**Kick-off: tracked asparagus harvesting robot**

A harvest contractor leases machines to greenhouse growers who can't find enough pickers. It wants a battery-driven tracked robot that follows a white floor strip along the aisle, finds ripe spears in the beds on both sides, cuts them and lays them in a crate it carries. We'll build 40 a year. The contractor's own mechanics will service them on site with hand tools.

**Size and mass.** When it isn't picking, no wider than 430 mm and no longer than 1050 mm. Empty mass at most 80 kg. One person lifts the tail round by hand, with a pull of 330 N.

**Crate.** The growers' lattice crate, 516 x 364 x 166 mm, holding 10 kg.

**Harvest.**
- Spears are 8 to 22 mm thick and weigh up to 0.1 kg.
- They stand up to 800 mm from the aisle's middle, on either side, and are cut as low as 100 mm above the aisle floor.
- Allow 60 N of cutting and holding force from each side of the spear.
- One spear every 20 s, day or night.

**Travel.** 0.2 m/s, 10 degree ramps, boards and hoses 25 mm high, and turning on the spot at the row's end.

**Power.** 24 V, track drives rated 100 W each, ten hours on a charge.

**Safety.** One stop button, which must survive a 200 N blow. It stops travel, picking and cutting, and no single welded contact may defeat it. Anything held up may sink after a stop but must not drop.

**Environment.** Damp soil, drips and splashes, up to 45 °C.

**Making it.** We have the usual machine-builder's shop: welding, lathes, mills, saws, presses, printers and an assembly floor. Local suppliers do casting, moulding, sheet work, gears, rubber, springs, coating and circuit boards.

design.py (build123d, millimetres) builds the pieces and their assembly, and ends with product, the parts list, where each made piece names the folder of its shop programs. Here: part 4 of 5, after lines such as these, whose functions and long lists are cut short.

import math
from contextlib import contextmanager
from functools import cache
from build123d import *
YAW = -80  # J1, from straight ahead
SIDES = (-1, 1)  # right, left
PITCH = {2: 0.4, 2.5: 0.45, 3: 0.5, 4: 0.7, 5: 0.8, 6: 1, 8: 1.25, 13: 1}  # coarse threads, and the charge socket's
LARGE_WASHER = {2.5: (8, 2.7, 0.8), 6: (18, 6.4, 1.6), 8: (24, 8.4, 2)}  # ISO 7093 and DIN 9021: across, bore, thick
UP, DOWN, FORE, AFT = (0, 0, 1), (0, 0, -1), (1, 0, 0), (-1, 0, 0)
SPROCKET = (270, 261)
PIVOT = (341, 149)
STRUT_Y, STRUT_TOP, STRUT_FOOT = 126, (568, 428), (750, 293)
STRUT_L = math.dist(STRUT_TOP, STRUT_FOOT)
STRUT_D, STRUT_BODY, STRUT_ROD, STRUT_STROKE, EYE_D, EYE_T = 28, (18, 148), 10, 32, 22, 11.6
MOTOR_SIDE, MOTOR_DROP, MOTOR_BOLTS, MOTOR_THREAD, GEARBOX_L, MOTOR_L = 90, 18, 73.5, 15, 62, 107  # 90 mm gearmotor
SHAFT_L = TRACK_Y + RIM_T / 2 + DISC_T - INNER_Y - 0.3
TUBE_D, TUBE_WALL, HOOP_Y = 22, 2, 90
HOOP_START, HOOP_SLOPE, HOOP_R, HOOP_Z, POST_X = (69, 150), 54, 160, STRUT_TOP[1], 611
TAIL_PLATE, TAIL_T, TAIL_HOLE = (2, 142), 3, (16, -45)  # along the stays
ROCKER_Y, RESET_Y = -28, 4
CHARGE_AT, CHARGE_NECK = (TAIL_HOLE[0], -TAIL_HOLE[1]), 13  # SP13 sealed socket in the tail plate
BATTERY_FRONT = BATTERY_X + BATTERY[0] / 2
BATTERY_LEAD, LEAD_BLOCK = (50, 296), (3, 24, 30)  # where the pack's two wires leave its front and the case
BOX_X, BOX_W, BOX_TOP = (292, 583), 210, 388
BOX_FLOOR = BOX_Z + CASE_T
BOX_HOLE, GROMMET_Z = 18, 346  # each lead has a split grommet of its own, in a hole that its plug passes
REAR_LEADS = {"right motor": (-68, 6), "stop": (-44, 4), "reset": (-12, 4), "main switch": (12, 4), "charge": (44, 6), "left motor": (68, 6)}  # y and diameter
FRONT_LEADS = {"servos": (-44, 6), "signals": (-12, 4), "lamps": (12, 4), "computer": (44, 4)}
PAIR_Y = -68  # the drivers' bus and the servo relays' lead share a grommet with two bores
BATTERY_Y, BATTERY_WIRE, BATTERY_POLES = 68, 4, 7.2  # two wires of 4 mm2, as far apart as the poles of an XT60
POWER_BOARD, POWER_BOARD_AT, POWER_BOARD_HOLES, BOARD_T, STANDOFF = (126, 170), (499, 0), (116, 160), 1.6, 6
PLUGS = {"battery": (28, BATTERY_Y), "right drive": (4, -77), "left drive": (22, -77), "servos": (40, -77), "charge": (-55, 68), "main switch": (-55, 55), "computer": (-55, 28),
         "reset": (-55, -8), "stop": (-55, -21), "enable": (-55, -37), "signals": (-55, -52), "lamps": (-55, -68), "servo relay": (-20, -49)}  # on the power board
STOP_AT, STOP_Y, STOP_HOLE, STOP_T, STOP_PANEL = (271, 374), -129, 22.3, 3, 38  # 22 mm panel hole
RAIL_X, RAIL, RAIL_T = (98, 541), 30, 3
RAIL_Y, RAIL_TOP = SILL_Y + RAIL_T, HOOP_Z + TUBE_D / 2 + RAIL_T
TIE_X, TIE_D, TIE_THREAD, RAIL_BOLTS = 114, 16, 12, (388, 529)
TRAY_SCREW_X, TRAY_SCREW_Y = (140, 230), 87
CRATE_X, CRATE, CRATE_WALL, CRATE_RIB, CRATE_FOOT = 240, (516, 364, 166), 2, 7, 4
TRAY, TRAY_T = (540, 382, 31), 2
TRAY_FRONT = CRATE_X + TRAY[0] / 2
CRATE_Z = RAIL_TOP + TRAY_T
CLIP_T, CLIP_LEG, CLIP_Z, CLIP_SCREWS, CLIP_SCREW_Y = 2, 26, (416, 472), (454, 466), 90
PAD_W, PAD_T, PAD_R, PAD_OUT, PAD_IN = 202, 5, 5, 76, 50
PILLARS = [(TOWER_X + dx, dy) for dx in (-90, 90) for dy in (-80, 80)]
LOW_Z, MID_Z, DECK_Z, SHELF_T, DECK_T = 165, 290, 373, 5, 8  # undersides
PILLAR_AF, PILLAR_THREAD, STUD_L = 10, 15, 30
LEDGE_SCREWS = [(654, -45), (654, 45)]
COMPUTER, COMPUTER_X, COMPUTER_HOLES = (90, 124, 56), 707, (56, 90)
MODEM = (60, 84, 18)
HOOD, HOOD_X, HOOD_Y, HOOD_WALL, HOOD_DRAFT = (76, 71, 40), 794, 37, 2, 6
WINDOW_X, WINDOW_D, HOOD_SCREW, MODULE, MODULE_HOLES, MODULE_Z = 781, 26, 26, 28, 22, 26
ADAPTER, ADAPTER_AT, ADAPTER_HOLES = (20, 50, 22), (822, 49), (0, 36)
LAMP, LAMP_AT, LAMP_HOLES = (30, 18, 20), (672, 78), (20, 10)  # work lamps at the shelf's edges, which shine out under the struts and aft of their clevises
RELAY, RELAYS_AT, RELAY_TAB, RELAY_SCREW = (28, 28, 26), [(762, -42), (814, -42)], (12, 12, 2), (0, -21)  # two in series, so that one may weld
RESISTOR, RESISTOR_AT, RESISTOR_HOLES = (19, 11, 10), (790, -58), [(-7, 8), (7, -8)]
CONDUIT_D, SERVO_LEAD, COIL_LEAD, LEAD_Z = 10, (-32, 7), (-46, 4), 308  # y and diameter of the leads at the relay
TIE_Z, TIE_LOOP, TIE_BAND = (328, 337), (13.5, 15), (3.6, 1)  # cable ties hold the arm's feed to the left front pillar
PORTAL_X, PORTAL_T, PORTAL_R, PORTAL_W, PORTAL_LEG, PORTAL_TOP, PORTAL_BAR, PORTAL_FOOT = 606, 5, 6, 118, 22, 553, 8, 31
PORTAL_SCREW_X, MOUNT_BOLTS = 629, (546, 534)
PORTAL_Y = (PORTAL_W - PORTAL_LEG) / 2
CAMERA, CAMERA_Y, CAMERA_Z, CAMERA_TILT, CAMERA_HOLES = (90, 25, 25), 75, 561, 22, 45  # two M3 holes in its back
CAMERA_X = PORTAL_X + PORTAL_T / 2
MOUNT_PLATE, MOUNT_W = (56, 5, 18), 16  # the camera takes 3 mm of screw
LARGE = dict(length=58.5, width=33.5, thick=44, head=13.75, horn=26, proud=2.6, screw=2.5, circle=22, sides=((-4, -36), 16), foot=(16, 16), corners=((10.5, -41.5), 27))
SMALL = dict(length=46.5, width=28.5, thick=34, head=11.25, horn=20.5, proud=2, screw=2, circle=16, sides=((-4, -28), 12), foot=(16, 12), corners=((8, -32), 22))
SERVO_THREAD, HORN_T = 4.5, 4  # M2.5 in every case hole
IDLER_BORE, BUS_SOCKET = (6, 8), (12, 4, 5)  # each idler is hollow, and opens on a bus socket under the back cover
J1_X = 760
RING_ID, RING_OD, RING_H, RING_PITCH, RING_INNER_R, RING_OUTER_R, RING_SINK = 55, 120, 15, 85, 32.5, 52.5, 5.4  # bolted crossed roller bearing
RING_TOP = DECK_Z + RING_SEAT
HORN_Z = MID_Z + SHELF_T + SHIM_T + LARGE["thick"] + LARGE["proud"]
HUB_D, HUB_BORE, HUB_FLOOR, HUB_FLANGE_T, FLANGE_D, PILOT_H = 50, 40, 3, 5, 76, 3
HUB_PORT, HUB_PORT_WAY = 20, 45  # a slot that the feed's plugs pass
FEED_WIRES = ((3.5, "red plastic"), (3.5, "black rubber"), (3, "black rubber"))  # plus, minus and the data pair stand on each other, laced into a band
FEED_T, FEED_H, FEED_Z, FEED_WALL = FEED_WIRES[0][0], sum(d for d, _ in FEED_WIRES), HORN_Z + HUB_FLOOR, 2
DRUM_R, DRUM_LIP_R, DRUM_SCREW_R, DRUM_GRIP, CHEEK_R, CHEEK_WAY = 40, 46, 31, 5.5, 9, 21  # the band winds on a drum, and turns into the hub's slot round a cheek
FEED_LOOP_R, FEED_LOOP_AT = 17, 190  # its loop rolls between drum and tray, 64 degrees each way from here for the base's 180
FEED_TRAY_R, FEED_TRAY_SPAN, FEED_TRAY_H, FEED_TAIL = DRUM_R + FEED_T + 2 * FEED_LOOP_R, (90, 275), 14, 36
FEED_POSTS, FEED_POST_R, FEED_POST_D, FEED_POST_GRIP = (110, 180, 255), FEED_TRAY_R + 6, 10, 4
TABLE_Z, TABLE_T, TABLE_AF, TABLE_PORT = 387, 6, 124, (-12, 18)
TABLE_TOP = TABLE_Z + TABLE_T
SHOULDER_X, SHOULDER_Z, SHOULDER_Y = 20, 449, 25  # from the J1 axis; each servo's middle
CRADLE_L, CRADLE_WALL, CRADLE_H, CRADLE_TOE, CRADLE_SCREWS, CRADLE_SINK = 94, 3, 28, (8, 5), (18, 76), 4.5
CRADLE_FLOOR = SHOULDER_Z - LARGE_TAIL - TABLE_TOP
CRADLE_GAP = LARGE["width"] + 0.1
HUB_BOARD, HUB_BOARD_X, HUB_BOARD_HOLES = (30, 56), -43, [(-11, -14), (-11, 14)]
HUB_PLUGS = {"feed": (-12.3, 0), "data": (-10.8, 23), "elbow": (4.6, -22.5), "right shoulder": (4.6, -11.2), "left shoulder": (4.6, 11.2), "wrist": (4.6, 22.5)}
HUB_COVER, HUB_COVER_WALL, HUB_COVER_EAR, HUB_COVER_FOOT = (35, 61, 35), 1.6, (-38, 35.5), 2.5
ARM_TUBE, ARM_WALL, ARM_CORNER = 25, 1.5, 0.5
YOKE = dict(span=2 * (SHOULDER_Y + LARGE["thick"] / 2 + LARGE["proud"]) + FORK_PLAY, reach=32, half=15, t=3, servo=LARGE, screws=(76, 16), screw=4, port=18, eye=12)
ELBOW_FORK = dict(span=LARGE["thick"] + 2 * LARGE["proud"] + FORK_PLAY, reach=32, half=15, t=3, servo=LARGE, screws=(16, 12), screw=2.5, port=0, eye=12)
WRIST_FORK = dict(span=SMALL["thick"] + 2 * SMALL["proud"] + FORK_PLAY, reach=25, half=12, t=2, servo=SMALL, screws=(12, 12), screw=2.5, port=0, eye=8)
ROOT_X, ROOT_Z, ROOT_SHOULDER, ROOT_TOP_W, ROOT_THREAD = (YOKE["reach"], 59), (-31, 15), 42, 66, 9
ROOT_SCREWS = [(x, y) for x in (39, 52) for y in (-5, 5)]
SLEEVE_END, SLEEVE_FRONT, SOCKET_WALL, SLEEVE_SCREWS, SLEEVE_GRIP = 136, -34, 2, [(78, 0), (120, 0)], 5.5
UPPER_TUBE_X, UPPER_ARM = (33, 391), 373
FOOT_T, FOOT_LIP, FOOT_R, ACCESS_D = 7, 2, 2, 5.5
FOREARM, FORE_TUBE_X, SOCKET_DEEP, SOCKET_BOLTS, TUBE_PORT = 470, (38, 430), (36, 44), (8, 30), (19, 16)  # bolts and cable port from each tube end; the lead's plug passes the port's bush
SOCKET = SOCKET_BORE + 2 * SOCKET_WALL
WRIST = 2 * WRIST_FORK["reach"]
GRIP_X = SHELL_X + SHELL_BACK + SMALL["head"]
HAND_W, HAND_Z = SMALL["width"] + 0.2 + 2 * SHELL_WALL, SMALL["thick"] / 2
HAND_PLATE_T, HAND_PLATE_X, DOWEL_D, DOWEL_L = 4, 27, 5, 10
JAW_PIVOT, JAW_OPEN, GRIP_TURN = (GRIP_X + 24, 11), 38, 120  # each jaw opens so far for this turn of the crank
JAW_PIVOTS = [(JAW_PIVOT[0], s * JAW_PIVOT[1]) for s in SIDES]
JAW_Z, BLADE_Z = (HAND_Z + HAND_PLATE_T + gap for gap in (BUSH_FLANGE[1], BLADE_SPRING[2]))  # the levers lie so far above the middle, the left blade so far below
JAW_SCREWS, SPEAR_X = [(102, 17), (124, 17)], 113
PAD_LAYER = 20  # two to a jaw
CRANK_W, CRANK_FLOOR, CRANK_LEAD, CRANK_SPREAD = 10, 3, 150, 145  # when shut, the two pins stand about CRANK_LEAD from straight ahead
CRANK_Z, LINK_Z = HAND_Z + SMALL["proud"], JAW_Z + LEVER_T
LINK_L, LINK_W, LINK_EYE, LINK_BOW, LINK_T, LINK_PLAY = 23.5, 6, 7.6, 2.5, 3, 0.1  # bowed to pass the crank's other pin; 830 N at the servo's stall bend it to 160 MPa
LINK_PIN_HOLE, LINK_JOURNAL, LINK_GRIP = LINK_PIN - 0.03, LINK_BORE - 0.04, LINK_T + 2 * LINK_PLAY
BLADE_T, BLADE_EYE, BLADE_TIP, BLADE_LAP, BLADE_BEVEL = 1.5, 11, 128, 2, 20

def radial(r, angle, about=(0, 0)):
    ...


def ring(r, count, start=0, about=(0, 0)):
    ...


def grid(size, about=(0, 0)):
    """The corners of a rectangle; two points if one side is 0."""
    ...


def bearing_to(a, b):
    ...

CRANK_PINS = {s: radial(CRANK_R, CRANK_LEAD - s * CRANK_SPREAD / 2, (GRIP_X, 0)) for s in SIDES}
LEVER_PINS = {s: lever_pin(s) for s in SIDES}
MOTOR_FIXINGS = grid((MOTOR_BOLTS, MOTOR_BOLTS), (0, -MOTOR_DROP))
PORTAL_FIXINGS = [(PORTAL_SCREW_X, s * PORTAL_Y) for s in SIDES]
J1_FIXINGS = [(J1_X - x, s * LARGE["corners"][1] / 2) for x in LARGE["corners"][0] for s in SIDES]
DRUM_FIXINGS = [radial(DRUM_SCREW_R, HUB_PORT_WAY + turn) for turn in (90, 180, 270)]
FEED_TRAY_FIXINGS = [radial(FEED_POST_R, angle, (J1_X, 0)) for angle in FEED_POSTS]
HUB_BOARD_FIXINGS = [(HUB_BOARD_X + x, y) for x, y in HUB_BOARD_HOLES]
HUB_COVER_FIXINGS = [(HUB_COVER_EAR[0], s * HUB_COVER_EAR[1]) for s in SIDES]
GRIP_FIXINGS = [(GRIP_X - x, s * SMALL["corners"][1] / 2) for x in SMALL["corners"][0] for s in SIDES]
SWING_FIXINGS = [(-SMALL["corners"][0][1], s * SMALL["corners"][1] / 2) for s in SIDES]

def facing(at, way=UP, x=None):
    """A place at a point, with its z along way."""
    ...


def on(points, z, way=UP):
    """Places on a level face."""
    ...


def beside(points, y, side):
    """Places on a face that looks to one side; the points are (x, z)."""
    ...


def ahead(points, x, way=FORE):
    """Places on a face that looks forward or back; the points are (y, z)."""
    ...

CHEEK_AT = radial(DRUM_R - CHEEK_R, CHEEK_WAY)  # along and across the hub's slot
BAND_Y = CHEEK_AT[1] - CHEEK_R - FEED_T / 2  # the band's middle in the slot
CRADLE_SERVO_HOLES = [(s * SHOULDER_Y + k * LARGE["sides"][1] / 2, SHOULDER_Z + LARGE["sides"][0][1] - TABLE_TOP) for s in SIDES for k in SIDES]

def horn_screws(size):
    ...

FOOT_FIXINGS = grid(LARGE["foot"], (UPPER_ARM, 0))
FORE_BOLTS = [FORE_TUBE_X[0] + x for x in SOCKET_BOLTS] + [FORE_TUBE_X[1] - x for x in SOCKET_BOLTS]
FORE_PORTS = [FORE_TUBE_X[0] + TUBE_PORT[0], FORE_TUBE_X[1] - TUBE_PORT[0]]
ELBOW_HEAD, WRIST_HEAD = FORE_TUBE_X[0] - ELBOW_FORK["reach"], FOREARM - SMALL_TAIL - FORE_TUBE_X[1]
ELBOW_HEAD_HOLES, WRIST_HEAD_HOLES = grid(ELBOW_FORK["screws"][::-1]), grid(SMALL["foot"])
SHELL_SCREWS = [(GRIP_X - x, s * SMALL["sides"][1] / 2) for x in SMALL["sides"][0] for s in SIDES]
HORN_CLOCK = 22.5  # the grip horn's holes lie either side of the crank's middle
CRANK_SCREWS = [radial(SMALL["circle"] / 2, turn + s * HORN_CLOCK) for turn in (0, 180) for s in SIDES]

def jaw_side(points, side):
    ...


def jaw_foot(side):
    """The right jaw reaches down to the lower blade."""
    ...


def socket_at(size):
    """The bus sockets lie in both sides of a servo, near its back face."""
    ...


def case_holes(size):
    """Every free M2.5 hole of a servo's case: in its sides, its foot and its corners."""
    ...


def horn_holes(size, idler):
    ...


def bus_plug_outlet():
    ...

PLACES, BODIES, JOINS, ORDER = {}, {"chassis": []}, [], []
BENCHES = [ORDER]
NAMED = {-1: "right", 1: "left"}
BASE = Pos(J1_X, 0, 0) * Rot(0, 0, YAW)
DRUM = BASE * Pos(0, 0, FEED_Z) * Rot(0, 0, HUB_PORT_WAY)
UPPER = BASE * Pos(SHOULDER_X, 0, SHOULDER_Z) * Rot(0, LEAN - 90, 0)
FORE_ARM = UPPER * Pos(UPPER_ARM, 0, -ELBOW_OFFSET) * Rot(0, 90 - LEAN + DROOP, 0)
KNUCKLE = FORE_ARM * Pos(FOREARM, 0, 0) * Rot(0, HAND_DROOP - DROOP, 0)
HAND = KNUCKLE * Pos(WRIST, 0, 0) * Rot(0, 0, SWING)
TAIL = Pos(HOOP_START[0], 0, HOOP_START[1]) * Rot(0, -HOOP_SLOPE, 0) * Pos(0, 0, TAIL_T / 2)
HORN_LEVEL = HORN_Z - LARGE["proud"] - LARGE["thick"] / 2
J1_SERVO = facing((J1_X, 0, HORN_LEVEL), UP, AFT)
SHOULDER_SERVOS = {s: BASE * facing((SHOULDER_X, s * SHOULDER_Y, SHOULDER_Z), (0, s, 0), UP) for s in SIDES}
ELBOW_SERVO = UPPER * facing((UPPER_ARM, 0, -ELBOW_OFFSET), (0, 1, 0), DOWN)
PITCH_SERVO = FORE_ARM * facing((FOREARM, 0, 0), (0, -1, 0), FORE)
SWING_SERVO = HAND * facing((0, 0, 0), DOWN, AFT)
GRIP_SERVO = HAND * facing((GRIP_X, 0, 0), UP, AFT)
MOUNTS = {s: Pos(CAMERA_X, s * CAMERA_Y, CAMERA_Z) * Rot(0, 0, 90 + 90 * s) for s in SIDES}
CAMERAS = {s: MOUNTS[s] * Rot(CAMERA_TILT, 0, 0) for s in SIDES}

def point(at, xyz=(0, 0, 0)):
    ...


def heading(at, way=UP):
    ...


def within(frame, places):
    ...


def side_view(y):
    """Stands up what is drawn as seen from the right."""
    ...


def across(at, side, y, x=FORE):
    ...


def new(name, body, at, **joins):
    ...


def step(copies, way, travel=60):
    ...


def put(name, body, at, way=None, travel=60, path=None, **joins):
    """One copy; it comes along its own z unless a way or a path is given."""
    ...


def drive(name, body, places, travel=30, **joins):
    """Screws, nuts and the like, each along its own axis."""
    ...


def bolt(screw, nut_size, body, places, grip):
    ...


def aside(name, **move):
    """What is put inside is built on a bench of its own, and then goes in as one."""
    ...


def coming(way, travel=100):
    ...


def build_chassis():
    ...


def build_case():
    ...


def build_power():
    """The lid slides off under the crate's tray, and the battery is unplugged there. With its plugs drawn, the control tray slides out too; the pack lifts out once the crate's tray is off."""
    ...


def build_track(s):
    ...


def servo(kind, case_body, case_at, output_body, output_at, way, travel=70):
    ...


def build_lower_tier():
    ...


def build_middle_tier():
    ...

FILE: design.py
def build_upper_tiers():
    """Built down from the deck. The J1 servo first hangs from the hub, which centres it in the bearing; it is screwed to the shelf last, where it then stands."""
    bearing, top = RING_TOP - RING_H, MID_Z + SHELF_T
    put("Deck", "chassis", Pos(0, 0, DECK_Z))
    step([new("Slewing outer ring", "chassis", Pos(J1_X, 0, bearing)), new("Slewing inner ring", "turntable", BASE * Pos(0, 0, bearing))], DOWN)
    drive("Cap screw M5x16", "chassis", on(ring(RING_OUTER_R, 8, about=(J1_X, 0)), bearing + RING_SINK, DOWN))
    put("Drive hub", "turntable", BASE * Pos(0, 0, HORN_Z), DOWN)
    drive("Cap screw M5x12", "turntable", within(BASE, on(ring(RING_INNER_R, 4), bearing - HUB_FLANGE_T, DOWN)))
    drum, tray = put("Feed drum", "turntable", DRUM, DOWN), put("Feed tray", "chassis", Pos(J1_X, 0, FEED_Z), DOWN)
    drive("Cap screw M3x10", "turntable", within(BASE, on(DRUM_FIXINGS, bearing - HUB_FLANGE_T - DRUM_GRIP, DOWN)))
    drive("Cap screw M3x10", "chassis", on(FEED_TRAY_FIXINGS, DECK_Z - FEED_POST_GRIP, DOWN), 45)
    middle, inward = (FEED_H - FEED_WALL) / 2, (0, -1, 0)
    BENCHES[-1].append({"put": [new("Feed tie", "turntable", DRUM * facing((CHEEK_AT[0], BAND_Y + FEED_WALL / 2, middle), FORE, inward), tie=drum),
                                new("Feed tie", "chassis", facing((J1_X + FEED_TAIL - 6, FEED_TRAY_R + (FEED_WALL - FEED_T) / 2, FEED_Z + middle), FORE, inward), tie=tray)], "in_place": "tied"})
    servo("Large", "chassis", J1_SERVO, "turntable", BASE * Pos(0, 0, HORN_LEVEL), DOWN)
    drive("Cap screw M2.5x6", "turntable", within(BASE, on(ring(LARGE["circle"] / 2, 8), HORN_Z + HUB_FLOOR)), 50)
    pillars = drive("Upper pillar", "chassis", on(PILLARS, DECK_Z, DOWN))
    drive("Cap screw M6x20", "chassis", on(PILLARS, DECK_Z + DECK_T))
    drive("Stud M6x30", "chassis", on(PILLARS, MID_Z + (SHELF_T - STUD_L) / 2, DOWN))
    with aside("middle tier", **coming(DOWN)):
        build_middle_tier()
    drive("Lower pillar", "chassis", on(PILLARS, MID_Z, DOWN))
    put("Servo shim", "chassis", Pos(0, 0, top), FORE, 100)
    drive("Washer M2.5x8", "chassis", on(J1_FIXINGS, MID_Z, DOWN))
    drive("Cap screw M2.5x10", "chassis", on(J1_FIXINGS, MID_Z - LARGE_WASHER[2.5][2], DOWN))
    x, y = PILLARS[-1]
    loop = (x + PILLAR_AF / math.sqrt(3) - TIE_LOOP[0] / 2, y + (PILLAR_AF - TIE_LOOP[1]) / 2)
    BENCHES[-1].append({"put": [new("Cable tie", "chassis", Pos(*loop, z), tie=pillars[-1]) for z in TIE_Z], "in_place": "tied"})


def build_tower():
    with aside("lower tier", **coming(FORE, 220)):
        build_lower_tier()
    drive("Cap screw M6x16", "chassis", on(LEDGE_SCREWS, LOW_Z + SHELF_T), 150)
    with aside("upper tiers", path=[[0, 0, 2], [220, 0, 0]]):
        build_upper_tiers()
    drive("Cap screw M6x16", "chassis", on(PILLARS, LOW_Z, DOWN))
    drive("Cap screw M6x20", "chassis", on(LEDGE_SCREWS, DECK_Z + DECK_T))


def horn_bolts(name, body, frame, size):
    drive(name, body, within(frame, [at for s in SIDES for at in beside(horn_screws(size), s * (size["span"] / 2 + size["t"]), s)]))


def build_shoulder():
    put("Table riser", "turntable", BASE * Pos(0, 0, RING_TOP))
    table = put("Turntable", "turntable", BASE * Pos(0, 0, TABLE_Z))
    put("Table bush", "turntable", BASE * Pos(TABLE_PORT[0], 0, TABLE_TOP), press=table)
    drive("Countersunk screw M5x25", "turntable", within(BASE, on(ring(RING_INNER_R, 4, 45), TABLE_TOP)), 40)
    drive("Standoff", "turntable", within(BASE, on(HUB_BOARD_FIXINGS, TABLE_TOP)))
    put("Hub board", "turntable", BASE * Pos(HUB_BOARD_X, 0, TABLE_TOP + STANDOFF))
    drive("Pan screw M3x5", "turntable", within(BASE, on(HUB_BOARD_FIXINGS, TABLE_TOP + STANDOFF + BOARD_T)))
    cradle = BASE * Pos(SHOULDER_X, 0, TABLE_TOP)
    put("Shoulder cradle", "turntable", cradle)
    drive("Cap screw M4x12", "turntable", within(cradle, on(grid(CRADLE_SCREWS), CRADLE_FLOOR - CRADLE_SINK)), 40)
    for s in SIDES:
        servo("Large", "turntable", SHOULDER_SERVOS[s], "upper arm", UPPER * across((0, 0), s, SHOULDER_Y), UP)
    drive("Cap screw M2.5x6", "turntable", within(cradle, [at for s in SIDES for at in ahead(CRADLE_SERVO_HOLES, s * (CRADLE_GAP / 2 + CRADLE_WALL), (s, 0, 0))]), 8)
    put("Hub cover", "turntable", BASE * Pos(0, 0, TABLE_TOP))
    drive("Cap screw M3x6", "turntable", within(BASE, on(HUB_COVER_FIXINGS, TABLE_TOP + HUB_COVER_FOOT)))


def build_upper_arm():
    body, forward, front = "upper arm", heading(UPPER, FORE), heading(UPPER, DOWN)
    with aside(body, **coming(forward)):
        put("Arm root", body, UPPER)
        yoke = put("Shoulder yoke", body, UPPER, heading(UPPER, AFT))
        put("Yoke grommet", body, UPPER * ahead([(0, 0)], YOKE["reach"])[0], snap=yoke)
        drive("Cap screw M4x10", body, within(UPPER, ahead(grid(YOKE["screws"]), YOKE["reach"] - YOKE["t"], AFT)), 60)
        put("Upper tube", body, UPPER)
        put("Nut plate", body, UPPER * Pos(0, 0, ARM_WALL - ARM_TUBE / 2), forward, 370)
        drive("Cap screw M4x25", body, within(UPPER, on(ROOT_SCREWS, ROOT_Z[0], DOWN)), 40)
        put("Arm sleeve", body, UPPER, forward, 350)
        drive("Cap screw M4x12", body, within(UPPER, on(SLEEVE_SCREWS, -ARM_TUBE / 2 - SLEEVE_GRIP, DOWN)), 40)
        put("Elbow foot", body, UPPER * Pos(UPPER_ARM, 0, -ARM_TUBE / 2 - FOOT_T), front)
        servo("Elbow", body, ELBOW_SERVO, "forearm", FORE_ARM * across((0, 0), 1, 0), front)
        drive("Cap screw M2.5x12", body, within(UPPER, on(FOOT_FIXINGS, ARM_WALL - ARM_TUBE / 2)), 45)
    horn_bolts("Cap screw M2.5x6", body, UPPER, YOKE)


def build_forearm():
    body, forward = "forearm", heading(FORE_ARM, FORE)
    elbow, wrist = (FORE_ARM * facing((x, 0, 0), way, UP) for x, way in zip(FORE_TUBE_X, (FORE, AFT)))
    with aside(body, **coming(forward)):
        put("Elbow fork", body, FORE_ARM)
        put("Elbow tongue", body, elbow)
        drive("Cap screw M2.5x8", body, within(elbow, on(ELBOW_HEAD_HOLES, -ELBOW_HEAD - ELBOW_FORK["t"], DOWN)), 55)
        sockets = [put("Forearm socket", body, FORE_ARM, forward)]
        put("Forearm tube", body, FORE_ARM, forward)
        with aside("wrist socket", **coming(forward)):
            servo("Wrist", body, PITCH_SERVO, "wrist", KNUCKLE * across((0, 0), -1, 0), forward)
            put("Bus plug", body, PITCH_SERVO, heading(PITCH_SERVO, (0, -1, 0)), 20, press=f"Wrist servo-{len(PLACES['Wrist servo'])}")
            put("Wrist tongue", body, wrist)
            drive("Cap screw M2.5x8", body, within(wrist, on(WRIST_HEAD_HOLES, 0)), 55)
            sockets.append(put("Wrist socket", body, FORE_ARM, heading(wrist)))
        drive("Cap screw M3x8", body, within(FORE_ARM, [at for s in SIDES for at in on([(x, 0) for x in FORE_BOLTS], s * ARM_TUBE / 2, (0, 0, s))]))
        for at, socket in zip(beside([(x, 0) for x in FORE_PORTS], SOCKET / 2, 1), sockets):
            put("Tube bush", body, FORE_ARM * at, press=socket)
    horn_bolts("Cap screw M2.5x6", body, FORE_ARM, ELBOW_FORK)


def build_jaw(s):
    """The spring pushes the left blade down on the right one, and that pulls the right jaw down on its bush's flange; the left jaw floats on its pins."""
    body, link = f"{NAMED[s]} jaw", f"{NAMED[s]} link"
    up, screws, pivot, under = heading(HAND), jaw_side(JAW_SCREWS, s), jaw_side([JAW_PIVOT], s), jaw_foot(s) + BLADE_T
    places = {"crank": HAND * Pos(*CRANK_PINS[s], LINK_Z), body: HAND * Pos(*LEVER_PINS[s], LINK_Z)}
    with aside(body, **coming(up)):
        lever = put(f"{NAMED[s].title()} lever", body, HAND * Pos(0, 0, JAW_Z))
        drive("Lever bush", body, within(HAND, on(pivot, LINK_Z) if s > 0 else on(pivot, JAW_Z, DOWN)), press=lever)
        pins = {"crank": f"Link pin-{1 + (s > 0)}", body: put("Link pin", body, places[body], press=lever)}
        jaw_half = put(f"{NAMED[s].title()} jaw", body, HAND, heading(HAND, DOWN))
        drive("Button screw M3x10", body, within(HAND, on(screws, LINK_Z)))
        for z in (-PAD_LAYER, 0):
            put("Grip pad", body, HAND * Pos(SPEAR_X, 0, z) * Rot(0, 0, 90 - 90 * s), heading(HAND, (0, -s, 0)), glue=jaw_half)
    if s > 0:
        drive("Blade spring", body, within(HAND, on(pivot, -HAND_Z - HAND_PLATE_T, DOWN)))
    put("Blade", body, HAND * (Pos(0, 0, -under) if s > 0 else Pos(0, 0, BLADE_T - under) * Rot(180, 0, 0)), heading(HAND, DOWN))
    drive("Button screw M3x8", body, within(HAND, on(screws, -under, DOWN)))
    middle = places["crank"] * Pos(0, 0, LINK_GRIP / 2) * Rot(0, 0, bearing_to(CRANK_PINS[s], LEVER_PINS[s]))
    put("Grip link", link, middle * Rot(90 - 90 * s, 0, 0) * Pos(0, 0, -LINK_T / 2), up)
    for carrier, at in places.items():
        clip = at * Pos(0, 0, LINK_GRIP) * Rot(0, 0, bearing_to(CRANK_PINS[s], CRANK_PINS[-s]))
        put("E-clip", carrier, clip, heading(clip, AFT), 10, snap=pins[carrier])


def build_hand():
    crank, faces = HAND * Pos(GRIP_X, 0, 0) * Rot(0, 0, CRANK_LEAD), [HAND * Rot(turn, 0, 0) * Pos(0, 0, HAND_Z) for turn in (0, 180)]
    put("Hand shell", "hand", HAND)
    servo("Grip", "hand", GRIP_SERVO, "crank", crank * Rot(0, 0, HORN_CLOCK), heading(HAND))
    drive("Button screw M2.5x5", "hand", within(HAND, [at for s in SIDES for at in beside(SHELL_SCREWS, s * HAND_W / 2, s)]))
    servo("Wrist", "hand", SWING_SERVO, "wrist", KNUCKLE * facing((WRIST, 0, 0), DOWN, FORE), heading(HAND, AFT))
    put("Bus plug", "hand", SWING_SERVO, heading(SWING_SERVO, (0, -1, 0)), 20, press=f"Wrist servo-{len(PLACES['Wrist servo'])}")
    for name, face in zip(("upper plate", "lower plate"), faces):
        with aside(name, **coming(heading(face))):
            cheek = put("Hand plate", "hand", face)
            drive("Dowel", "hand", within(face, on(JAW_PIVOTS, 0)), press=cheek)
        drive("Countersunk screw M2.5x8", "hand", within(face, on(GRIP_FIXINGS + SWING_FIXINGS, HAND_PLATE_T)))
    with aside("crank", **coming(heading(HAND))):
        disc = put("Grip crank", "crank", crank * Pos(0, 0, CRANK_Z))
        drive("Link pin", "crank", within(HAND, on(CRANK_PINS.values(), LINK_Z)), press=disc)
    drive("Cap screw M2x6", "crank", within(crank, on(CRANK_SCREWS, CRANK_Z + CRANK_FLOOR)))
    for s in SIDES[::-1]:
        build_jaw(s)


def build_wrist():
    crossed, cheek = KNUCKLE * Pos(WRIST, 0, 0) * Rot(0, 0, 180) * Rot(90, 0, 0), WRIST_FORK["span"] / 2 + WRIST_FORK["t"]
    with aside("wrist", **coming(heading(KNUCKLE, FORE))):
        forks = put("Wrist fork", "wrist", KNUCKLE), put("Wrist fork", "wrist", crossed, heading(KNUCKLE, FORE))
        for at, piece in zip(beside([(0, 0)], cheek, 1) + on([(WRIST, 0)], cheek), forks):  # over the idlers
            put("Fork bush", "wrist", KNUCKLE * at, press=piece)
        bolt("Cap screw M2.5x8", 2.5, "wrist", within(KNUCKLE, ahead(grid(WRIST_FORK["screws"]), WRIST_FORK["reach"] - WRIST_FORK["t"], AFT)), 2 * WRIST_FORK["t"])
    horn_bolts("Cap screw M2x5", "wrist", KNUCKLE, WRIST_FORK)
    with aside("hand", **coming(heading(KNUCKLE, FORE))):
        build_hand()
    horn_bolts("Cap screw M2x5", "wrist", crossed, WRIST_FORK)


def build_cameras():
    with aside("camera portal", **coming(UP)):
        put("Camera portal", "chassis", ahead([(0, DECK_Z)], PORTAL_X)[0])
        for s in SIDES:
            with aside(f"{NAMED[s]} camera", **coming(UP)):
                put("Camera mount", "chassis", MOUNTS[s])
                step([new(name, "chassis", CAMERAS[s]) for name in ("Depth camera", "Camera window")], heading(CAMERAS[s], (0, -1, 0)))
                drive("Cap screw M3x8", "chassis", within(CAMERAS[s], beside(grid((CAMERA_HOLES, 0)), CAMERA[1] / 2 + MOUNT_PLATE[1], 1)))
                put("Angled plug" if s > 0 else "Straight plug", "chassis", CAMERAS[s], heading(CAMERAS[s], AFT))
        bolt("Cap screw M4x20", 4, "chassis", ahead([(s * PORTAL_Y, z) for s in SIDES for z in MOUNT_BOLTS], CAMERA_X + MOUNT_W / 2), MOUNT_W)
    drive("Cap screw M5x10", "chassis", on(PORTAL_FIXINGS, DECK_Z + PORTAL_T))


def build_tray():
    with aside("tray", **coming(UP)):
        tray = put("Tray", "chassis", Pos(0, 0, RAIL_TOP))
        for s in SIDES:
            put(f"{NAMED[s].title()} rail", "chassis", Pos(0, s * RAIL_Y, RAIL_TOP) * Rot(180 if s > 0 else -90, 0, 0), DOWN)
            bolt("Button screw M5x12", 5, "chassis", on([(x, s * TRAY_SCREW_Y) for x in TRAY_SCREW_X], CRATE_Z), TRAY_T + RAIL_T)
            put(f"{NAMED[s].title()} tray clip", "chassis", side_view(s * (RAIL_Y + CLIP_T)), FORE)
            bolt("Button screw M4x8", 4, "chassis", ahead([(s * CLIP_SCREW_Y, z) for z in CLIP_SCREWS], TRAY_FRONT + CLIP_T), CLIP_T + TRAY_T)
        put("Rail tie", "chassis", across((TIE_X, HOOP_Z), 1, 0), DOWN)
        drive("Button screw M5x12", "chassis", [across((TIE_X, HOOP_Z), s, RAIL_Y) for s in SIDES])
        for turn in (Rot(), Rot(180, 0, 0), Rot(0, 180, 0), Rot(0, 0, 180)):
            corner = Pos(CRATE_X, 0, RAIL_TOP + TRAY[2] / 2) * turn * Pos(TRAY[0] / 2, -TRAY[1] / 2, 0)
            put("Corner guard", "chassis", corner, heading(corner, (1, -1, 0)), glue=tray)
    for s in SIDES:
        for x, clip, screw in zip(RAIL_BOLTS, (0, CLIP_T), ("Button screw M5x30", "Button screw M5x35")):
            bolt(screw, 5, "chassis", beside([(x, HOOP_Z)], s * (RAIL_Y + clip), s), clip + RAIL_T + TUBE_D)
    crate = put("Crate", "chassis", Pos(CRATE_X, 0, CRATE_Z), rests=tray)
    rim = (CRATE_RIB + CRATE_WALL) / 2
    put("Rim pad", "chassis", Pos(CRATE_X + CRATE[0] / 2 - rim, 0, CRATE_Z + CRATE[2] - math.sqrt(PAD_R ** 2 - rim ** 2)), travel=100, rests=crate)


def build():
    build_chassis()
    build_case()
    build_tower()
    for s in SIDES:
        build_track(s)
    build_cameras()
    build_shoulder()
    build_upper_arm()
    build_forearm()
    build_wrist()
    build_power()
    build_tray()


def copies(name, piece):
    return [at * piece for at in PLACES[name]]


# ================================================================ cables

def run(body, frame, *points):
    """Points of a cable on one body; a point may bring its direction as (point, direction)."""
    pairs = [p if len(p) == 2 else (p, None) for p in points]
    return [[body, point(frame, p), way and heading(frame, way)] for p, way in pairs]


def fixed(*points):
    return run("chassis", Pos(), *points)


def lead(d, *runs, finish="black rubber"):
    through = [p for points in runs for p in points]
    for before, here, after in zip(through, through[1:], through[2:]):
        chords = [(Vector(*b[1]) - Vector(*a[1])).normalized() for a, b in ((before, here), (here, after))]
        here[2] = here[2] or [round(v, 4) for v in (chords[0] + chords[1]).normalized()]
    return {"d": d, "finish": finish, "through": through}


def bent(d, *runs):
    """Straight from point to point, with every corner rounded to three diameters."""
    bodies, corners = zip(*((body, Vector(*p)) for points in runs for body, p, _ in points))
    ways = [(b - a).normalized() for a, b in zip(corners, corners[1:])]
    through = [(bodies[0], corners[0], ways[0])]
    for body, corner, come, go in zip(bodies[1:], corners[1:], ways, ways[1:]):
        half = math.radians(come.get_angle(go)) / 2
        back, cut = 3 * d * math.tan(half), 3 * d * (1 / math.cos(half) - 1)
        through += [(body, corner - come * back, come), (body, corner + (go - come).normalized() * cut, (come + go).normalized()), (body, corner + go * back, go)]
    through.append((bodies[-1], corners[-1], ways[-1]))
    apart = through[:1] + [b for a, b in zip(through, through[1:]) if (b[1] - a[1]).length > 0.2]
    return [[body, [round(v, 2) for v in p], [round(v, 4) for v in way]] for body, p, way in apart]


def laid(d, *runs, **words):
    return lead(d, bent(d, *runs), **words)


def plug(name, z):
    """Straight up from a plug of the power board, to the level on which the lead runs."""
    x, y = POWER_BOARD_AT[0] + PLUGS[name][0], PLUGS[name][1]
    return (x, y, BOX_FLOOR + STANDOFF + BOARD_T), (x, y, z)


def rear_wall(name, z):
    """Down from that level, and out by the lead's grommet."""
    y, x = REAR_LEADS[name][0], BOX_X[0] + 22
    return (x + z - GROMMET_Z, y, z), (x, y, GROMMET_Z)


def front_wall(name, z, out):
    y, x = FRONT_LEADS[name][0], BOX_X[1] - 17
    return (x + GROMMET_Z - z, y, z), (x, y, GROMMET_Z), (out, y, GROMMET_Z)


def hub_plug(name, rise, dy=0):
    return (HUB_BOARD_X + HUB_PLUGS[name][0], HUB_PLUGS[name][1] + dy, TABLE_TOP + STANDOFF + BOARD_T + rise)


def bus_socket(body, at, size, side, out):
    """From a corner so far outside a servo, into its socket."""
    x, y, z = socket_at(size)
    return run(body, at, (x, side * (y + out), z), (x, side * (y - BUS_SOCKET[1]), z))


def angled_plug(body, at, out):
    """The same into an angled plug."""
    x, y, z = bus_plug_outlet()
    return run(body, at, (x, y, z - out), (x, y, z))


def computer_socket(end, y, out):
    z = LOW_Z + SHELF_T + COMPUTER[2] - 8
    return tuple((COMPUTER_X + end * (COMPUTER[0] / 2 + reach), y, z) for reach in (out, -5))


def gooseneck(side):
    """Up from a drip loop just above a hood's roof, over, and down through the grommet to the module."""
    roof, y = LOW_Z + SHELF_T + HOOD[2], side * HOOD_Y
    return (WINDOW_X, y + side * 26, roof), (WINDOW_X, y + side * 20, roof + 28), (WINDOW_X, y, roof + 28), (WINDOW_X, y, LOW_Z + SHELF_T + MODULE_Z + 4)


def rear_cables():
    cables = []
    for name, terminal, y in (("main switch", (107.1, ROCKER_Y + 1, 23), -2.2), ("reset", (108, RESET_Y, 20), 2.2)):
        x, side, lane = TAIL_HOLE[0], TAIL_HOLE[1] + y, REAR_LEADS[name][0]
        loop = [(*radial(22, angle, (24, 44)), side) for angle in (0, 60, 120, 180)]  # slack, so that the switch box lifts off
        under = run("chassis", TAIL, (x, side, 3), (x, side, -26 + 2 * y), (x + 60, side, -26 + 2 * y))
        inside = fixed((255, lane, GROMMET_Z), *rear_wall(name, 366)[::-1], (400, lane, 366), *plug(name, 366)[::-1])
        cables.append(lead(4, run("chassis", TAIL, (terminal, (-1, -terminal[1] / 15, 0)), ((88, y, 22), AFT), (62, y - 16, 17 + y), *((a, c, b) for a, b, c in loop)), bent(4, under, inside)))
    for s in SIDES:
        y = REAR_LEADS[f"{NAMED[s]} motor"][0]
        cables.append(laid(6, run(f"{NAMED[s]} frame", Pos(), (250, s * 30, 281), (250, s * 30, 318)), fixed((275, y, GROMMET_Z), (341, y, GROMMET_Z))))
    charge, stop = REAR_LEADS["charge"][0], REAR_LEADS["stop"][0]
    return cables + [
        laid(6, run("chassis", TAIL, (*CHARGE_AT, -13), (*CHARGE_AT, -36)), fixed((245, charge, GROMMET_Z), *rear_wall("charge", 373)[::-1], (390, charge, 373), *plug("charge", 373)[::-1])),
        laid(4, fixed((STOP_AT[0], STOP_Y + 47, STOP_AT[1]), (STOP_AT[0], -58, STOP_AT[1]), (278, stop, GROMMET_Z), *rear_wall("stop", 366)[::-1], (380, stop, 366), *plug("stop", 366)[::-1])),
    ]


def power_cables():
    red, pack = {"finish": "red plastic"}, BATTERY_FRONT + LEAD_BLOCK[0]
    x, z = POWER_BOARD_AT[0] + PLUGS["battery"][0], BOX_FLOOR + STANDOFF + BOARD_T + 4.1
    (relay, second), pair = (at[0] - RELAY[0] / 2 for at in RELAYS_AT), PAIR_Y + BATTERY_POLES / 2
    lamp, lamp_back = LAMP_AT[0], LAMP_AT[1] - LAMP[1] / 2
    round_supply = [(lamp - 10, lamp_back), (lamp - 10, 52), (648, 38)]
    cables = []
    for s, words in zip(SIDES, (red, {})):
        y, below = (at + s * BATTERY_POLES / 2 for at in (BATTERY_Y, BATTERY_LEAD[0]))
        cables.append(laid(BATTERY_WIRE, fixed((x, y, z), (558, y, z), (571, y, GROMMET_Z), (614, y, GROMMET_Z), (614, below, BATTERY_LEAD[1]), (pack, below, BATTERY_LEAD[1])), **words))
    return cables + [
        laid(4, fixed(*plug("right drive", 367), (466, -77, 367), (445, -77, GROMMET_Z), (421, -77, GROMMET_Z)), **red),
        laid(4, fixed(*plug("left drive", 377), (505, 86, 377), (464, 86, 377), (436, 86, GROMMET_Z), (421, 86, GROMMET_Z)), **red),
        laid(3, fixed(*plug("computer", 363.5), (429, 22, 363.5), (415, 16, 345), (405, 16, 345)), **red),
        laid(4, fixed((405, 6, 344), (420, 6, 344), (440, 10, 371), (462, 25, 371), (522, 25, 371), *front_wall("computer", 371, 610), (632, 40, 300), *computer_socket(-1, 44, 28))),
        laid(6, fixed(*plug("servos", 373), (548, -44, 373), *front_wall("servos", 373, 605)[1:], (642, -12, 315), (663, -12, 315)), **red),
        laid(SERVO_LEAD[1], fixed((721, SERVO_LEAD[0], LEAD_Z), (relay, SERVO_LEAD[0], LEAD_Z)), **red),
        *(laid(d, fixed((relay + RELAY[0], y, LEAD_Z), (second, y, LEAD_Z)), **words) for (y, d), words in ((SERVO_LEAD, red), (COIL_LEAD, {}))),  # from relay to relay
        laid(CONDUIT_D, fixed((ADAPTER_AT[0], RELAYS_AT[1][1] + RELAY[1] / 2, LEAD_Z), (ADAPTER_AT[0], ADAPTER_AT[1] - ADAPTER[1] / 2, LEAD_Z))),  # the switched pair, in a conduit
        laid(COIL_LEAD[1], fixed(*plug("servo relay", 361), (510, pair, 361), (551, pair, 361), (566, pair, GROMMET_Z), (620, pair, GROMMET_Z), (700, COIL_LEAD[0], LEAD_Z + 10), (730, COIL_LEAD[0], LEAD_Z), (relay, COIL_LEAD[0], LEAD_Z))),
        *(laid(2, fixed((x, RESISTOR_AT[1] + RESISTOR[1] / 2, 301), (x, -42, 301), (end, -42, 301)), **red) for x, end in ((RESISTOR_AT[0] - 4, relay + RELAY[0]), (RESISTOR_AT[0], second))),
        laid(4, fixed(*plug("lamps", 371), (500, -58, 371), *front_wall("lamps", 371, 620), (lamp, 48, 338), (lamp, 48, LEAD_Z), (lamp, lamp_back, LEAD_Z))),
        laid(3, fixed(*((a, s * b, 300) for s in SIDES for a, b in round_supply[::-s]))),
        laid(3, fixed((lamp + LAMP[0] / 2, lamp_back + 4, 301), (704, 66, 301), (704, 66, 262), (750, 72, 232), *gooseneck(1))),
    ]


def sill_cables(s):
    """Encoder and thermistor leads: from under the motor, along the battery case and round the post."""
    cables, underside = [], SPROCKET[1] - MOTOR_DROP - MOTOR_SIDE / 2 + 6
    for d, x, level, waves in ((5, 264, 184, (190, 183, 192, 184)), (4, 276, 191, (200, 194, 199, 196))):
        along = [((x, s * 103, z), FORE) for x, z in zip(range(370, 570, 60), waves)]
        cables.append(lead(d, run(f"{NAMED[s]} frame", Pos(), ((x, s * 24, underside), DOWN)),
                           fixed((x + 12, s * 38, level - 3), (306, s * 82, level - 1), ((334, s * 103, level), FORE), *along, ((POST_X, s * 105, level), FORE), ((POST_X + 22, s * 80, level + 2), (0, -s, 0)),
                                 ((COMPUTER_X - COMPUTER[0] / 2 + 5, s * 52, level + 6), FORE))))
    return cables


def data_cables():
    usb = [run("chassis", CAMERAS[-1], ((-CAMERA[0] / 2 - 25, 4, 0), AFT)), run("chassis", CAMERAS[1], ((-CAMERA[0] / 2 - 3, 4, -14), DOWN))]
    loops = [fixed((508, -70, 526), (530, -60, 478), (576, -40, 452)), fixed((640, 44, 496), (608, 28, 468), (560, 32, 452), (526, 12, 448), (548, -6, 445), (580, 14, 436))]
    drops = [bent(4, fixed((592, s * 28, 410), (592, s * 28, 350), (606, s * 28, 330), *computer_socket(-1, s * 22, 34))) for s in SIDES]
    bus = PAIR_Y - BATTERY_POLES / 2
    return [
        *(lead(4, *parts) for parts in zip(usb, loops, drops)),
        laid(3, fixed(*gooseneck(-1)[::-1], *computer_socket(1, -44, 8))),
        laid(3, fixed((COMPUTER_X + MODEM[0] / 2, 0, 238), (766, 0, 238), *computer_socket(1, 0, 14))),
        laid(3, fixed((812, 50, 307), (725, 52, 307), (698, 57, 307), (698, 57, 266), (768, 22, 246), *computer_socket(1, 22, 16))),
        laid(3, fixed(*plug("enable", 357), (421, PLUGS["enable"][1], 357))),
        laid(4, fixed(*plug("signals", 366), (505, PLUGS["signals"][1], 366), *front_wall("signals", 366, 612), *computer_socket(-1, 0, 30))),
        laid(4, fixed((812, 29, 311), (738, 29, 311), (738, -50, 324), (690, -56, 330), (620, bus, GROMMET_Z), (566, bus, GROMMET_Z), (550, -89, GROMMET_Z), (421, -89, GROMMET_Z))),
        laid(3, fixed((341, -82, GROMMET_Z), (322, -82, GROMMET_Z), (308, -82, 376), (308, 82, 376), (322, 82, GROMMET_Z), (341, 82, GROMMET_Z))),
    ]


def arc(centre, r, start, end, z):
    """Points with their directions along a level arc."""
    count, turn = math.ceil(abs(end - start) / 30), math.copysign(90, end - start)
    return [((*radial(r, angle, centre), z), (*radial(1, angle + turn), 0)) for angle in (start + (end - start) * k / count for k in range(count + 1))]


def feed_cables():
    """Two wires of 2.5 mm2 and the data pair: up the pillar, along the tray's wall, back through a loop on to the drum, in by the hub's slot and up through the bearing.
    What the drum takes up, the wall gives off, so the band is as long at every yaw; it lies on the drum for 8 to 240 degrees."""
    (x, y), top, axis = PILLARS[-1], MID_Z + SHELF_T + ADAPTER[2], (J1_X, 0)
    inner, outer = DRUM_R + FEED_T / 2, FEED_TRAY_R - FEED_T / 2
    loop, cheek = FEED_LOOP_AT + YAW * inner / (inner + outer), YAW + HUB_PORT_WAY + CHEEK_WAY
    cables = []
    for k, (d, finish) in enumerate(FEED_WIRES):
        high = sum(below for below, _ in FEED_WIRES[:k]) + d / 2
        start, level, port = (x - 4.7 + 3.7 * k, y - 8), FEED_Z + high, (TABLE_PORT[0] + 1, 2.5 - 5 * k) if k < 2 else (TABLE_PORT[0] + 5.5, 0)
        rise = bent(d, fixed((*start, top), (*start, level), (J1_X + FEED_TAIL + 4, outer, level), (J1_X + 10, outer, level)))
        rolled = fixed(*arc(axis, outer, FEED_TRAY_SPAN[0], loop, level), *arc(radial(inner + FEED_LOOP_R, loop, axis), FEED_LOOP_R, loop, loop + 180, level)[1:], *arc(axis, inner, loop, cheek, level)[1:-1])
        turn = run("turntable", DRUM, *arc(CHEEK_AT, CHEEK_R + FEED_T / 2, CHEEK_WAY, -90, high)[:-1])
        slot = run("turntable", DRUM, (CHEEK_AT[0], BAND_Y, high), (17 + 2 * k, BAND_Y, high))
        end = [(*port, hub_plug("feed", 2.6)[2]), hub_plug("feed", 2.6, port[1])] if k < 2 else [(*port, 421), (-24, 17, 421), hub_plug("data", 20.4), hub_plug("data", 0)]
        cables.append(lead(d, rise, rolled, turn, bent(d, slot, run("turntable", BASE, (*port, RING_TOP + 2 * k), *end)), finish=finish))
    return cables

def arm_cables():
    def outlet(name, x, *points):
        """Forward out of a plug of the hub board, and up at x."""
        pins = hub_plug(name, 3.7)
        return run("turntable", BASE, pins, (x, *pins[1:]), *points)

    (elbow, wrist), lane = FORE_PORTS, 6.75  # between the tongue and the tube's wall
    idler = SMALL["thick"] / 2 + SMALL["proud"] - IDLER_BORE[1]
    return [
        laid(4, fixed((812, 38, 301), (J1_X - socket_at(LARGE)[0], 38, 301)), bus_socket("chassis", J1_SERVO, LARGE, -1, 0)[1:]),
        *(laid(2, outlet(f"{NAMED[s]} shoulder", -12), bus_socket("turntable", SHOULDER_SERVOS[s], LARGE, -s, 13)) for s in SIDES),  # flat
        laid(4, outlet("elbow", -5, (-5, -22.5, 424), (-22, 0, 440), (18, 0, 441)), run("upper arm", UPPER, (60, 0, -2.6), (380, -3, -2.6), (406, -3, -2.6), (412, -46, -24)),
             bus_socket("upper arm", ELBOW_SERVO, LARGE, -1, 26)),
        laid(5, outlet("wrist", -4, (-4, 22.5, 429), (-24, 0, 450), (16, 0, 449)), run("upper arm", UPPER, (60, 0, 3), (380, 3, 3), (410, 3, 3), (398, 42, -20)),
             run("forearm", FORE_ARM, (elbow - 29, lane + 35, 0), (elbow + 6, lane, 0), (wrist - 6, lane, 0), (wrist + 8, lane + 14, 0), (wrist + 16, 42, -2)), angled_plug("forearm", PITCH_SERVO, 25)),
        # From idler to idler on the two axes, as loose cores in a braid: the joints twist this lead and never change its length. Its plugs are fitted after it is threaded.
        laid(4, run("forearm", FORE_ARM, (FOREARM, idler, 0)), run("wrist", KNUCKLE, (0, 36, 0), (24, 36, 38), (WRIST, 0, 38)), run("hand", HAND, (0, 0, idler))),
        laid(4, angled_plug("hand", SWING_SERVO, 27)[::-1], run("hand", HAND, (64, 32, 44)), bus_socket("hand", GRIP_SERVO, SMALL, -1, 20)),
    ]


# ================================================================ what each piece is

STEEL, SHEET_STEEL = "mild steel S235", "steel DC01"
ALLOY, HARD_ALLOY, SHEET_ALLOY, EXTRUSION = "aluminium 6061-T6", "aluminium 7075-T6", "aluminium 5052-H32", "aluminium 6063-T6"
GREY, WHITE, BLACK, ANODISED = "#3a4652 paint", "white paint", "#23272c paint", "black anodised"

MADE = [
    (STEEL, GREY, ["Hoop", "Post", "Sill", "Ledge", "Bearer", "Axle boss", "Strut boss", "Tail plate", "Handle", "Inner plate", "Left skirt", "Right skirt", "Nose bracket", "Strut ear", "Strut cheek", "Tension tab", "Tension block", "Pivot bush", "Stop bracket"]),
    (SHEET_STEEL, GREY, ["Switch base", "Battery case", "Case end", "Battery stop", "Control tray", "Control lid", "Left tail guard", "Right tail guard"]),
    (STEEL, "zinc steel", ["Battery clamp", "Clamp tube"]),
    ("free-cutting steel 11SMnPb30", "zinc steel", ["Bearing cup"]),
    ("steel C45", "blackened steel", ["Sprocket rim"]),
    ("stainless steel 303", "stainless steel", ["Pivot axle", "Wheel axle"]),
    ("stainless steel 420", "stainless steel", ["Blade", "Link pin"]),
    ("stainless steel 304", "stainless steel", ["Servo shim"]),
    ("phosphor bronze", "bronze", ["Grip link"]),
    ("acetal (POM)", "black plastic", ["Track wheel"]),
    (ALLOY, "aluminium", ["Wheel spacer", "Sprocket hub", "Rail tie", "Lower shelf", "Middle shelf", "Deck", "Lower pillar", "Upper pillar", "Drive hub", "Table riser", "Turntable", "Shoulder cradle", "Arm root", "Nut plate", "Elbow tongue", "Wrist tongue"]),
    (ALLOY, ANODISED, ["Elbow foot", "Apron strip"]),
    (ALLOY, WHITE, ["Left jaw", "Right jaw"]),
    (HARD_ALLOY, "aluminium", ["Left lever", "Right lever"]),
    (HARD_ALLOY, ANODISED, ["Hand plate", "Grip crank"]),
    (EXTRUSION, "aluminium", ["Left rail", "Right rail", "Apron angle", "Upper tube", "Forearm tube"]),
    (SHEET_ALLOY, "aluminium", ["Camera portal", "Left tray clip", "Right tray clip"]),
    (SHEET_ALLOY, ANODISED, ["Shoulder yoke", "Elbow fork", "Wrist fork"]),
    (SHEET_ALLOY, WHITE, ["Tray"]),
    ("PA12", "white plastic", ["Sensor hood", "Camera mount", "Corner guard"]),
    ("PA12", "#9a9ea3 plastic", ["Relay hood"]),
    ("PC", "clear", ["Window pane"]),
    ("PA12", "#2b3036 plastic", ["Switch box", "Hub cover", "Arm sleeve", "Forearm socket", "Wrist socket", "Hand shell", "Feed drum", "Feed tray"]),
    ("rubber EPDM", "black rubber", ["Apron"]),
    ("foam", "black rubber", ["Rim pad", "Battery pad", "Lid seal", "Hood seal"]),
    ("foam", "#e6e6e0 rubber", ["Grip pad"]),
    ("FR4", "green plastic", ["Power board", "Hub board"]),
]
STANDARDS = {"Cap screw": "ISO4762", "Button screw": "ISO7380", "Countersunk screw": "ISO10642", "Pan screw": "ISO7045", "Hexagon bolt": "ISO4017", "Set screw": "ISO4026", "Stud": "ISO4026", "Threaded rod": "ROD",
             "Tapping screw": "TAPPING", "Nut": "ISO4032", "Lock nut": "ISO7040", "Clinch nut": "CLINCH"}
BRIGHT = ["Cap screw M2x5", "Cap screw M2.5x6", "Cap screw M4x25", "Cap screw M5x10", "Cap screw M6x20", "Countersunk screw M2.5x8", "Button screw M3x10", "Button screw M4x8", "Button screw M5x12", "Button screw M5x30", "Button screw M5x35"]


def threads(d, depth, places, male=False):
    return [{"male": male, "d": d, "pitch": PITCH[d], "from": point(at), "to": point(at, (0, 0, -depth))} for at in places]


def unit(bought, finish, material, grams, cut=None):
    return {"bought": bought, "finish": finish, "material": material, "grams": grams, **({"threads": cut} if cut else {})}


def servo_pieces(kind, bought, size, idler, grams):
    return {f"{kind} servo": unit(bought, "#23272c plastic", "aluminium", grams - 8, threads(2.5, SERVO_THREAD, case_holes(size))),
            f"{kind} horn": unit(bought, "blackened steel", "aluminium", 8, threads(size["screw"], HORN_T, horn_holes(size, idler)))}


def bought_pieces():
    large = "bus servo 12 V, 270:1, 10.6 N m stall, 4.4 A, 12-bit encoder"
    small = "bus servo 12 V, 350:1, 4.1 N m stall, 2.3 A, 12-bit encoder, settable current limit"
    motor = "flat brushless gear motor 24 V 100 W, 90 mm, 50:1, spring-applied brake, Hall sensors, encoder, thermistor, lip seal"
    track = "ANSI 40 attachment roller chain, 144 links, with rubber track blocks bonded to 50 wide plates"
    strut = "gas spring with eyes 10/28, stroke 32, 150 N"
    slewing = "crossed roller bearing 55 x 120 x 15, bolted, sealed"
    stop = "mushroom emergency stop for a 22 hole, head 40, latching, two NC contacts 24 V 3 A, potted, IP67"
    reset = "momentary push button 24 V 3 A, M7 x 0.75 neck"
    charge = "panel socket SP13, IP68, 3 poles, 13 A"
    camera = "infrared stereo depth camera, USB 3, 5 V 0.7 A, 90 x 25 x 25"
    dark, metal = "#23272c plastic", "aluminium"
    return {
        **servo_pieces("Large", large, LARGE, False, 165), **servo_pieces("Elbow", large + ", with hollow idler", LARGE, True, 170),
        **servo_pieces("Grip", small, SMALL, False, 82), **servo_pieces("Wrist", small + ", with hollow idler", SMALL, True, 85),
        "Track motor": unit(motor, BLACK, metal, 2400, threads(6, MOTOR_THREAD, on(MOTOR_FIXINGS, 0))),
        "Motor shaft": unit(motor, "steel", "steel", 120, threads(6, 14, on([(0, 0)], SHAFT_L))),
        "Key": unit("parallel key DIN6885 A 5 x 5 x 25", "steel", "steel", 5),
        "Track chain": unit(track, "blackened steel", "steel", 2170), "Track blocks": unit(track, "#45484d rubber", "rubber", 1850),
        "Bearing outer ring": {"bought": "BEARING 6201"}, "Bearing inner ring": {"bought": "BEARING 6201"},
        "Pivot liner": unit("flanged plain bush 18 x 20 x 17, PTFE-lined steel", "bronze", "steel", 10),
        "Lever bush": unit("flanged plain bush 5 x 7 x 5, PTFE-lined steel", "bronze", "steel", 1),
        "Blade spring": unit("multi-turn wave spring 8 x 5, stainless, 2.8 free, 30 N at 1.8", "stainless steel", "steel", 0.15),
        "Bus plug": unit("angled four-pole servo bus plug, 7 A, moulded on its lead", "black plastic", "PVC", 0.7),
        "Servo relay": unit("changeover power relay with socket, coil 24 V, contacts 14 V 40 A and 30 A", dark, "PA6", 45),
        "Brake resistor": unit("aluminium-housed resistor 0.22 ohm 10 W", "brass", metal, 6),
        "Strut tube": unit(strut, GREY, "steel", 300), "Strut rod": unit(strut, "chrome", "steel", 110),
        "Strut pin": unit("shoulder screw 8 x 12, M6, ISO 7379, 12.9", "blackened steel", "steel", 12, threads(6, 11, on([(0, 0)], 0), True)),
        "Foot pin": unit("shoulder screw 8 x 16, M6, ISO 7379, 12.9", "blackened steel", "steel", 13.5, threads(6, 11, on([(0, 0)], 0), True)),
        "Slewing outer ring": unit(slewing, "steel", "steel", 631), "Slewing inner ring": unit(slewing, "steel", "steel", 369, threads(5, RING_H, on(ring(RING_INNER_R, 8), RING_H))),
        "Battery": unit("lithium-ion battery pack 25.2 V 44 Ah with protection board, thermistor and 30 A fuse", dark, "ABS", 7500),
        "Track driver": unit("brushless motor driver 24 V 10 A, RS-485, with brake output and two enable inputs", BLACK, metal, 220),
        "Computer supply": unit("DC-DC converter 24 V to 19 V 4 A", metal, metal, 110),
        "Servo supply": unit("DC-DC converter 24 V to 12 V 30 A", metal, metal, 300),
        "Computer": unit("fanless vision computer 19 V 30 W, with 24 V inputs and outputs", BLACK, metal, 750, threads(4, 8, on(grid(COMPUTER_HOLES), 0, DOWN))),
        "Modem": unit("mobile modem, USB, 5 V 0.5 A", dark, "ABS", 70),
        "Bus adapter": unit("USB to RS-485 adapter with 12 V 30 A power hub, outlets fused at 5 A and 25 A", dark, "ABS", 30, threads(3, 6, on(grid(ADAPTER_HOLES), 0, DOWN))),
        "Work lamp": unit("LED work lamp 24 V 3 W, for 10 to 30 V", BLACK, metal, 25, threads(3, 6, on(grid(LAMP_HOLES), 0, DOWN))),
        "Strip camera": unit("USB camera module 5 V 0.2 A, coated", dark, "FR4", 10), "Strip lamp": unit("LED module 24 V 1 W, coated", "white plastic", "FR4", 6),
        "Depth camera": unit(camera, metal, metal, 68, threads(3, 4.5, beside(grid((CAMERA_HOLES, 0)), CAMERA[1] / 2, 1))), "Camera window": unit(camera, "black plastic", "glass", 4),
        "Straight plug": unit(camera, "black plastic", "PVC", 6), "Angled plug": unit(camera, "black plastic", "PVC", 5),
        "Stop button": unit(stop, dark, "PA6", 14), "Stop head": unit(stop, "#f0441e plastic", "PA6", 14), "Stop nut": unit(stop, dark, "PA6", 3), "Stop contacts": unit(stop, dark, "PA6", 24),
        "Main switch": {"bought": "SWITCH rocker"}, "Reset button": unit(reset, dark, "PA6", 3), "Reset nut": unit(reset, "zinc steel", "brass", 0.7),
        "Charge socket": unit(charge, dark, "PA6", 5, threads(CHARGE_NECK, 13, on([(0, 0)], 0), True) + threads(CHARGE_NECK, 8, on([(0, 0)], 2, DOWN), True)),
        "Socket nut": unit(charge, dark, "PA6", 1, threads(CHARGE_NECK, 4, on([(0, 0)], 4))), "Socket cap": unit(charge, dark, "PA6", 1.5, threads(CHARGE_NECK, 8, on([(0, 0)], 10))),
        "Box grommet": unit("split rubber grommet, 18 hole, 4 bore, 1.5 panel", "black rubber", "rubber", 2.2), "Power grommet": unit("split rubber grommet, 18 hole, 6 bore, 1.5 panel", "black rubber", "rubber", 2.1),
        "Battery grommet": unit("split rubber grommet, 18 hole, two bores of 4, 1.5 panel", "black rubber", "rubber", 2.1), "Blind grommet": unit("blind rubber grommet, 18 hole, 1.5 panel", "black rubber", "rubber", 2.3),
        "Tail grommet": unit("rubber grommet, 16 hole, 12 bore, 3 panel", "black rubber", "rubber", 1.4), "Yoke grommet": unit("rubber grommet, 18 hole, 14 bore, 3 panel", "black rubber", "rubber", 1.5),
        "Table bush": unit("rubber sleeve grommet, 18 hole, 16 bore", "black rubber", "rubber", 0.7), "Tube plug": unit("rubber end plug for tube 22 x 2", "black rubber", "rubber", 2.5),
        "Tube bush": unit("rubber sleeve grommet, 16 hole, 14 bore", "black rubber", "rubber", 0.4), "Cable tie": unit("nylon tie 3.6 wide, 140 long", "white plastic", "PA6", 0.3),
        "Feed tie": {**unit("nylon cable tie 3.6 wide, 100 long", "black plastic", "PA6", 0.2), "flexible": True}, "Hood grommet": unit("split rubber grommet, 12 hole, 3 bore, 2.5 panel", "black rubber", "rubber", 0.9),
        "Fork bush": unit("rubber sleeve grommet, 8 hole, 6 bore", "black rubber", "rubber", 0.15),
        "Standoff": unit("hexagon standoff M3 x 6, male and female", "brass", "brass", 1.5, threads(3, 6, on([(0, 0)], 0), True) + threads(3, 4.5, on([(0, 0)], STANDOFF))),
        "Dowel": unit("hardened dowel pin 5 m6 x 10, stainless, ISO 8734", "stainless steel", "steel", 1.5), "E-clip": {"bought": "DIN6799 3.2"},
        "Washer M6x18": unit("large washer ISO7093 M6, 18 x 1.6", "zinc steel", "steel", 3), "Washer M8x24": unit("large washer ISO7093 M8, 24 x 2", "zinc steel", "steel", 6),
        "Washer M2.5x8": unit("large washer DIN9021 M2.5, 8 x 0.8", "zinc steel", "steel", 0.3),
        "Crate": unit("lattice harvest crate 516 x 364 x 166", "#4fb2e0 plastic", "PP", 1100),
    }


def all_pieces():
    made = {name: {"folder": name.lower().replace(" ", "_"), "material": material, "finish": finish} for material, finish, names in MADE for name in names}
    kinds = {name: name.rpartition(" ") for name in PLACES}
    fasteners = {name: {"bought": f"{STANDARDS[kind]} {size}", **({"finish": "zinc steel"} if name in BRIGHT else {})} for name, (kind, _, size) in kinds.items() if kind in STANDARDS and name not in made}
    return {**made, **bought_pieces(), **fasteners}


# ================================================================ how it moves

def hinge(name, fixed_body, moving, at, way=(0, 1, 0), **words):
    return {"name": name, "type": "hinge", "on": fixed_body, "moves": moving, "at": point(at), "axis": heading(at, way), **words}


def rock_angle():
    """How far a track frame's nose rises while its strut goes through its stroke."""
    a, b = math.dist(PIVOT, STRUT_TOP), math.dist(PIVOT, STRUT_FOOT)
    opening = [math.degrees(math.acos((a ** 2 + b ** 2 - c ** 2) / (2 * a * b))) for c in (STRUT_L, STRUT_L - STRUT_STROKE)]
    return round(opening[0] - opening[1], 2)
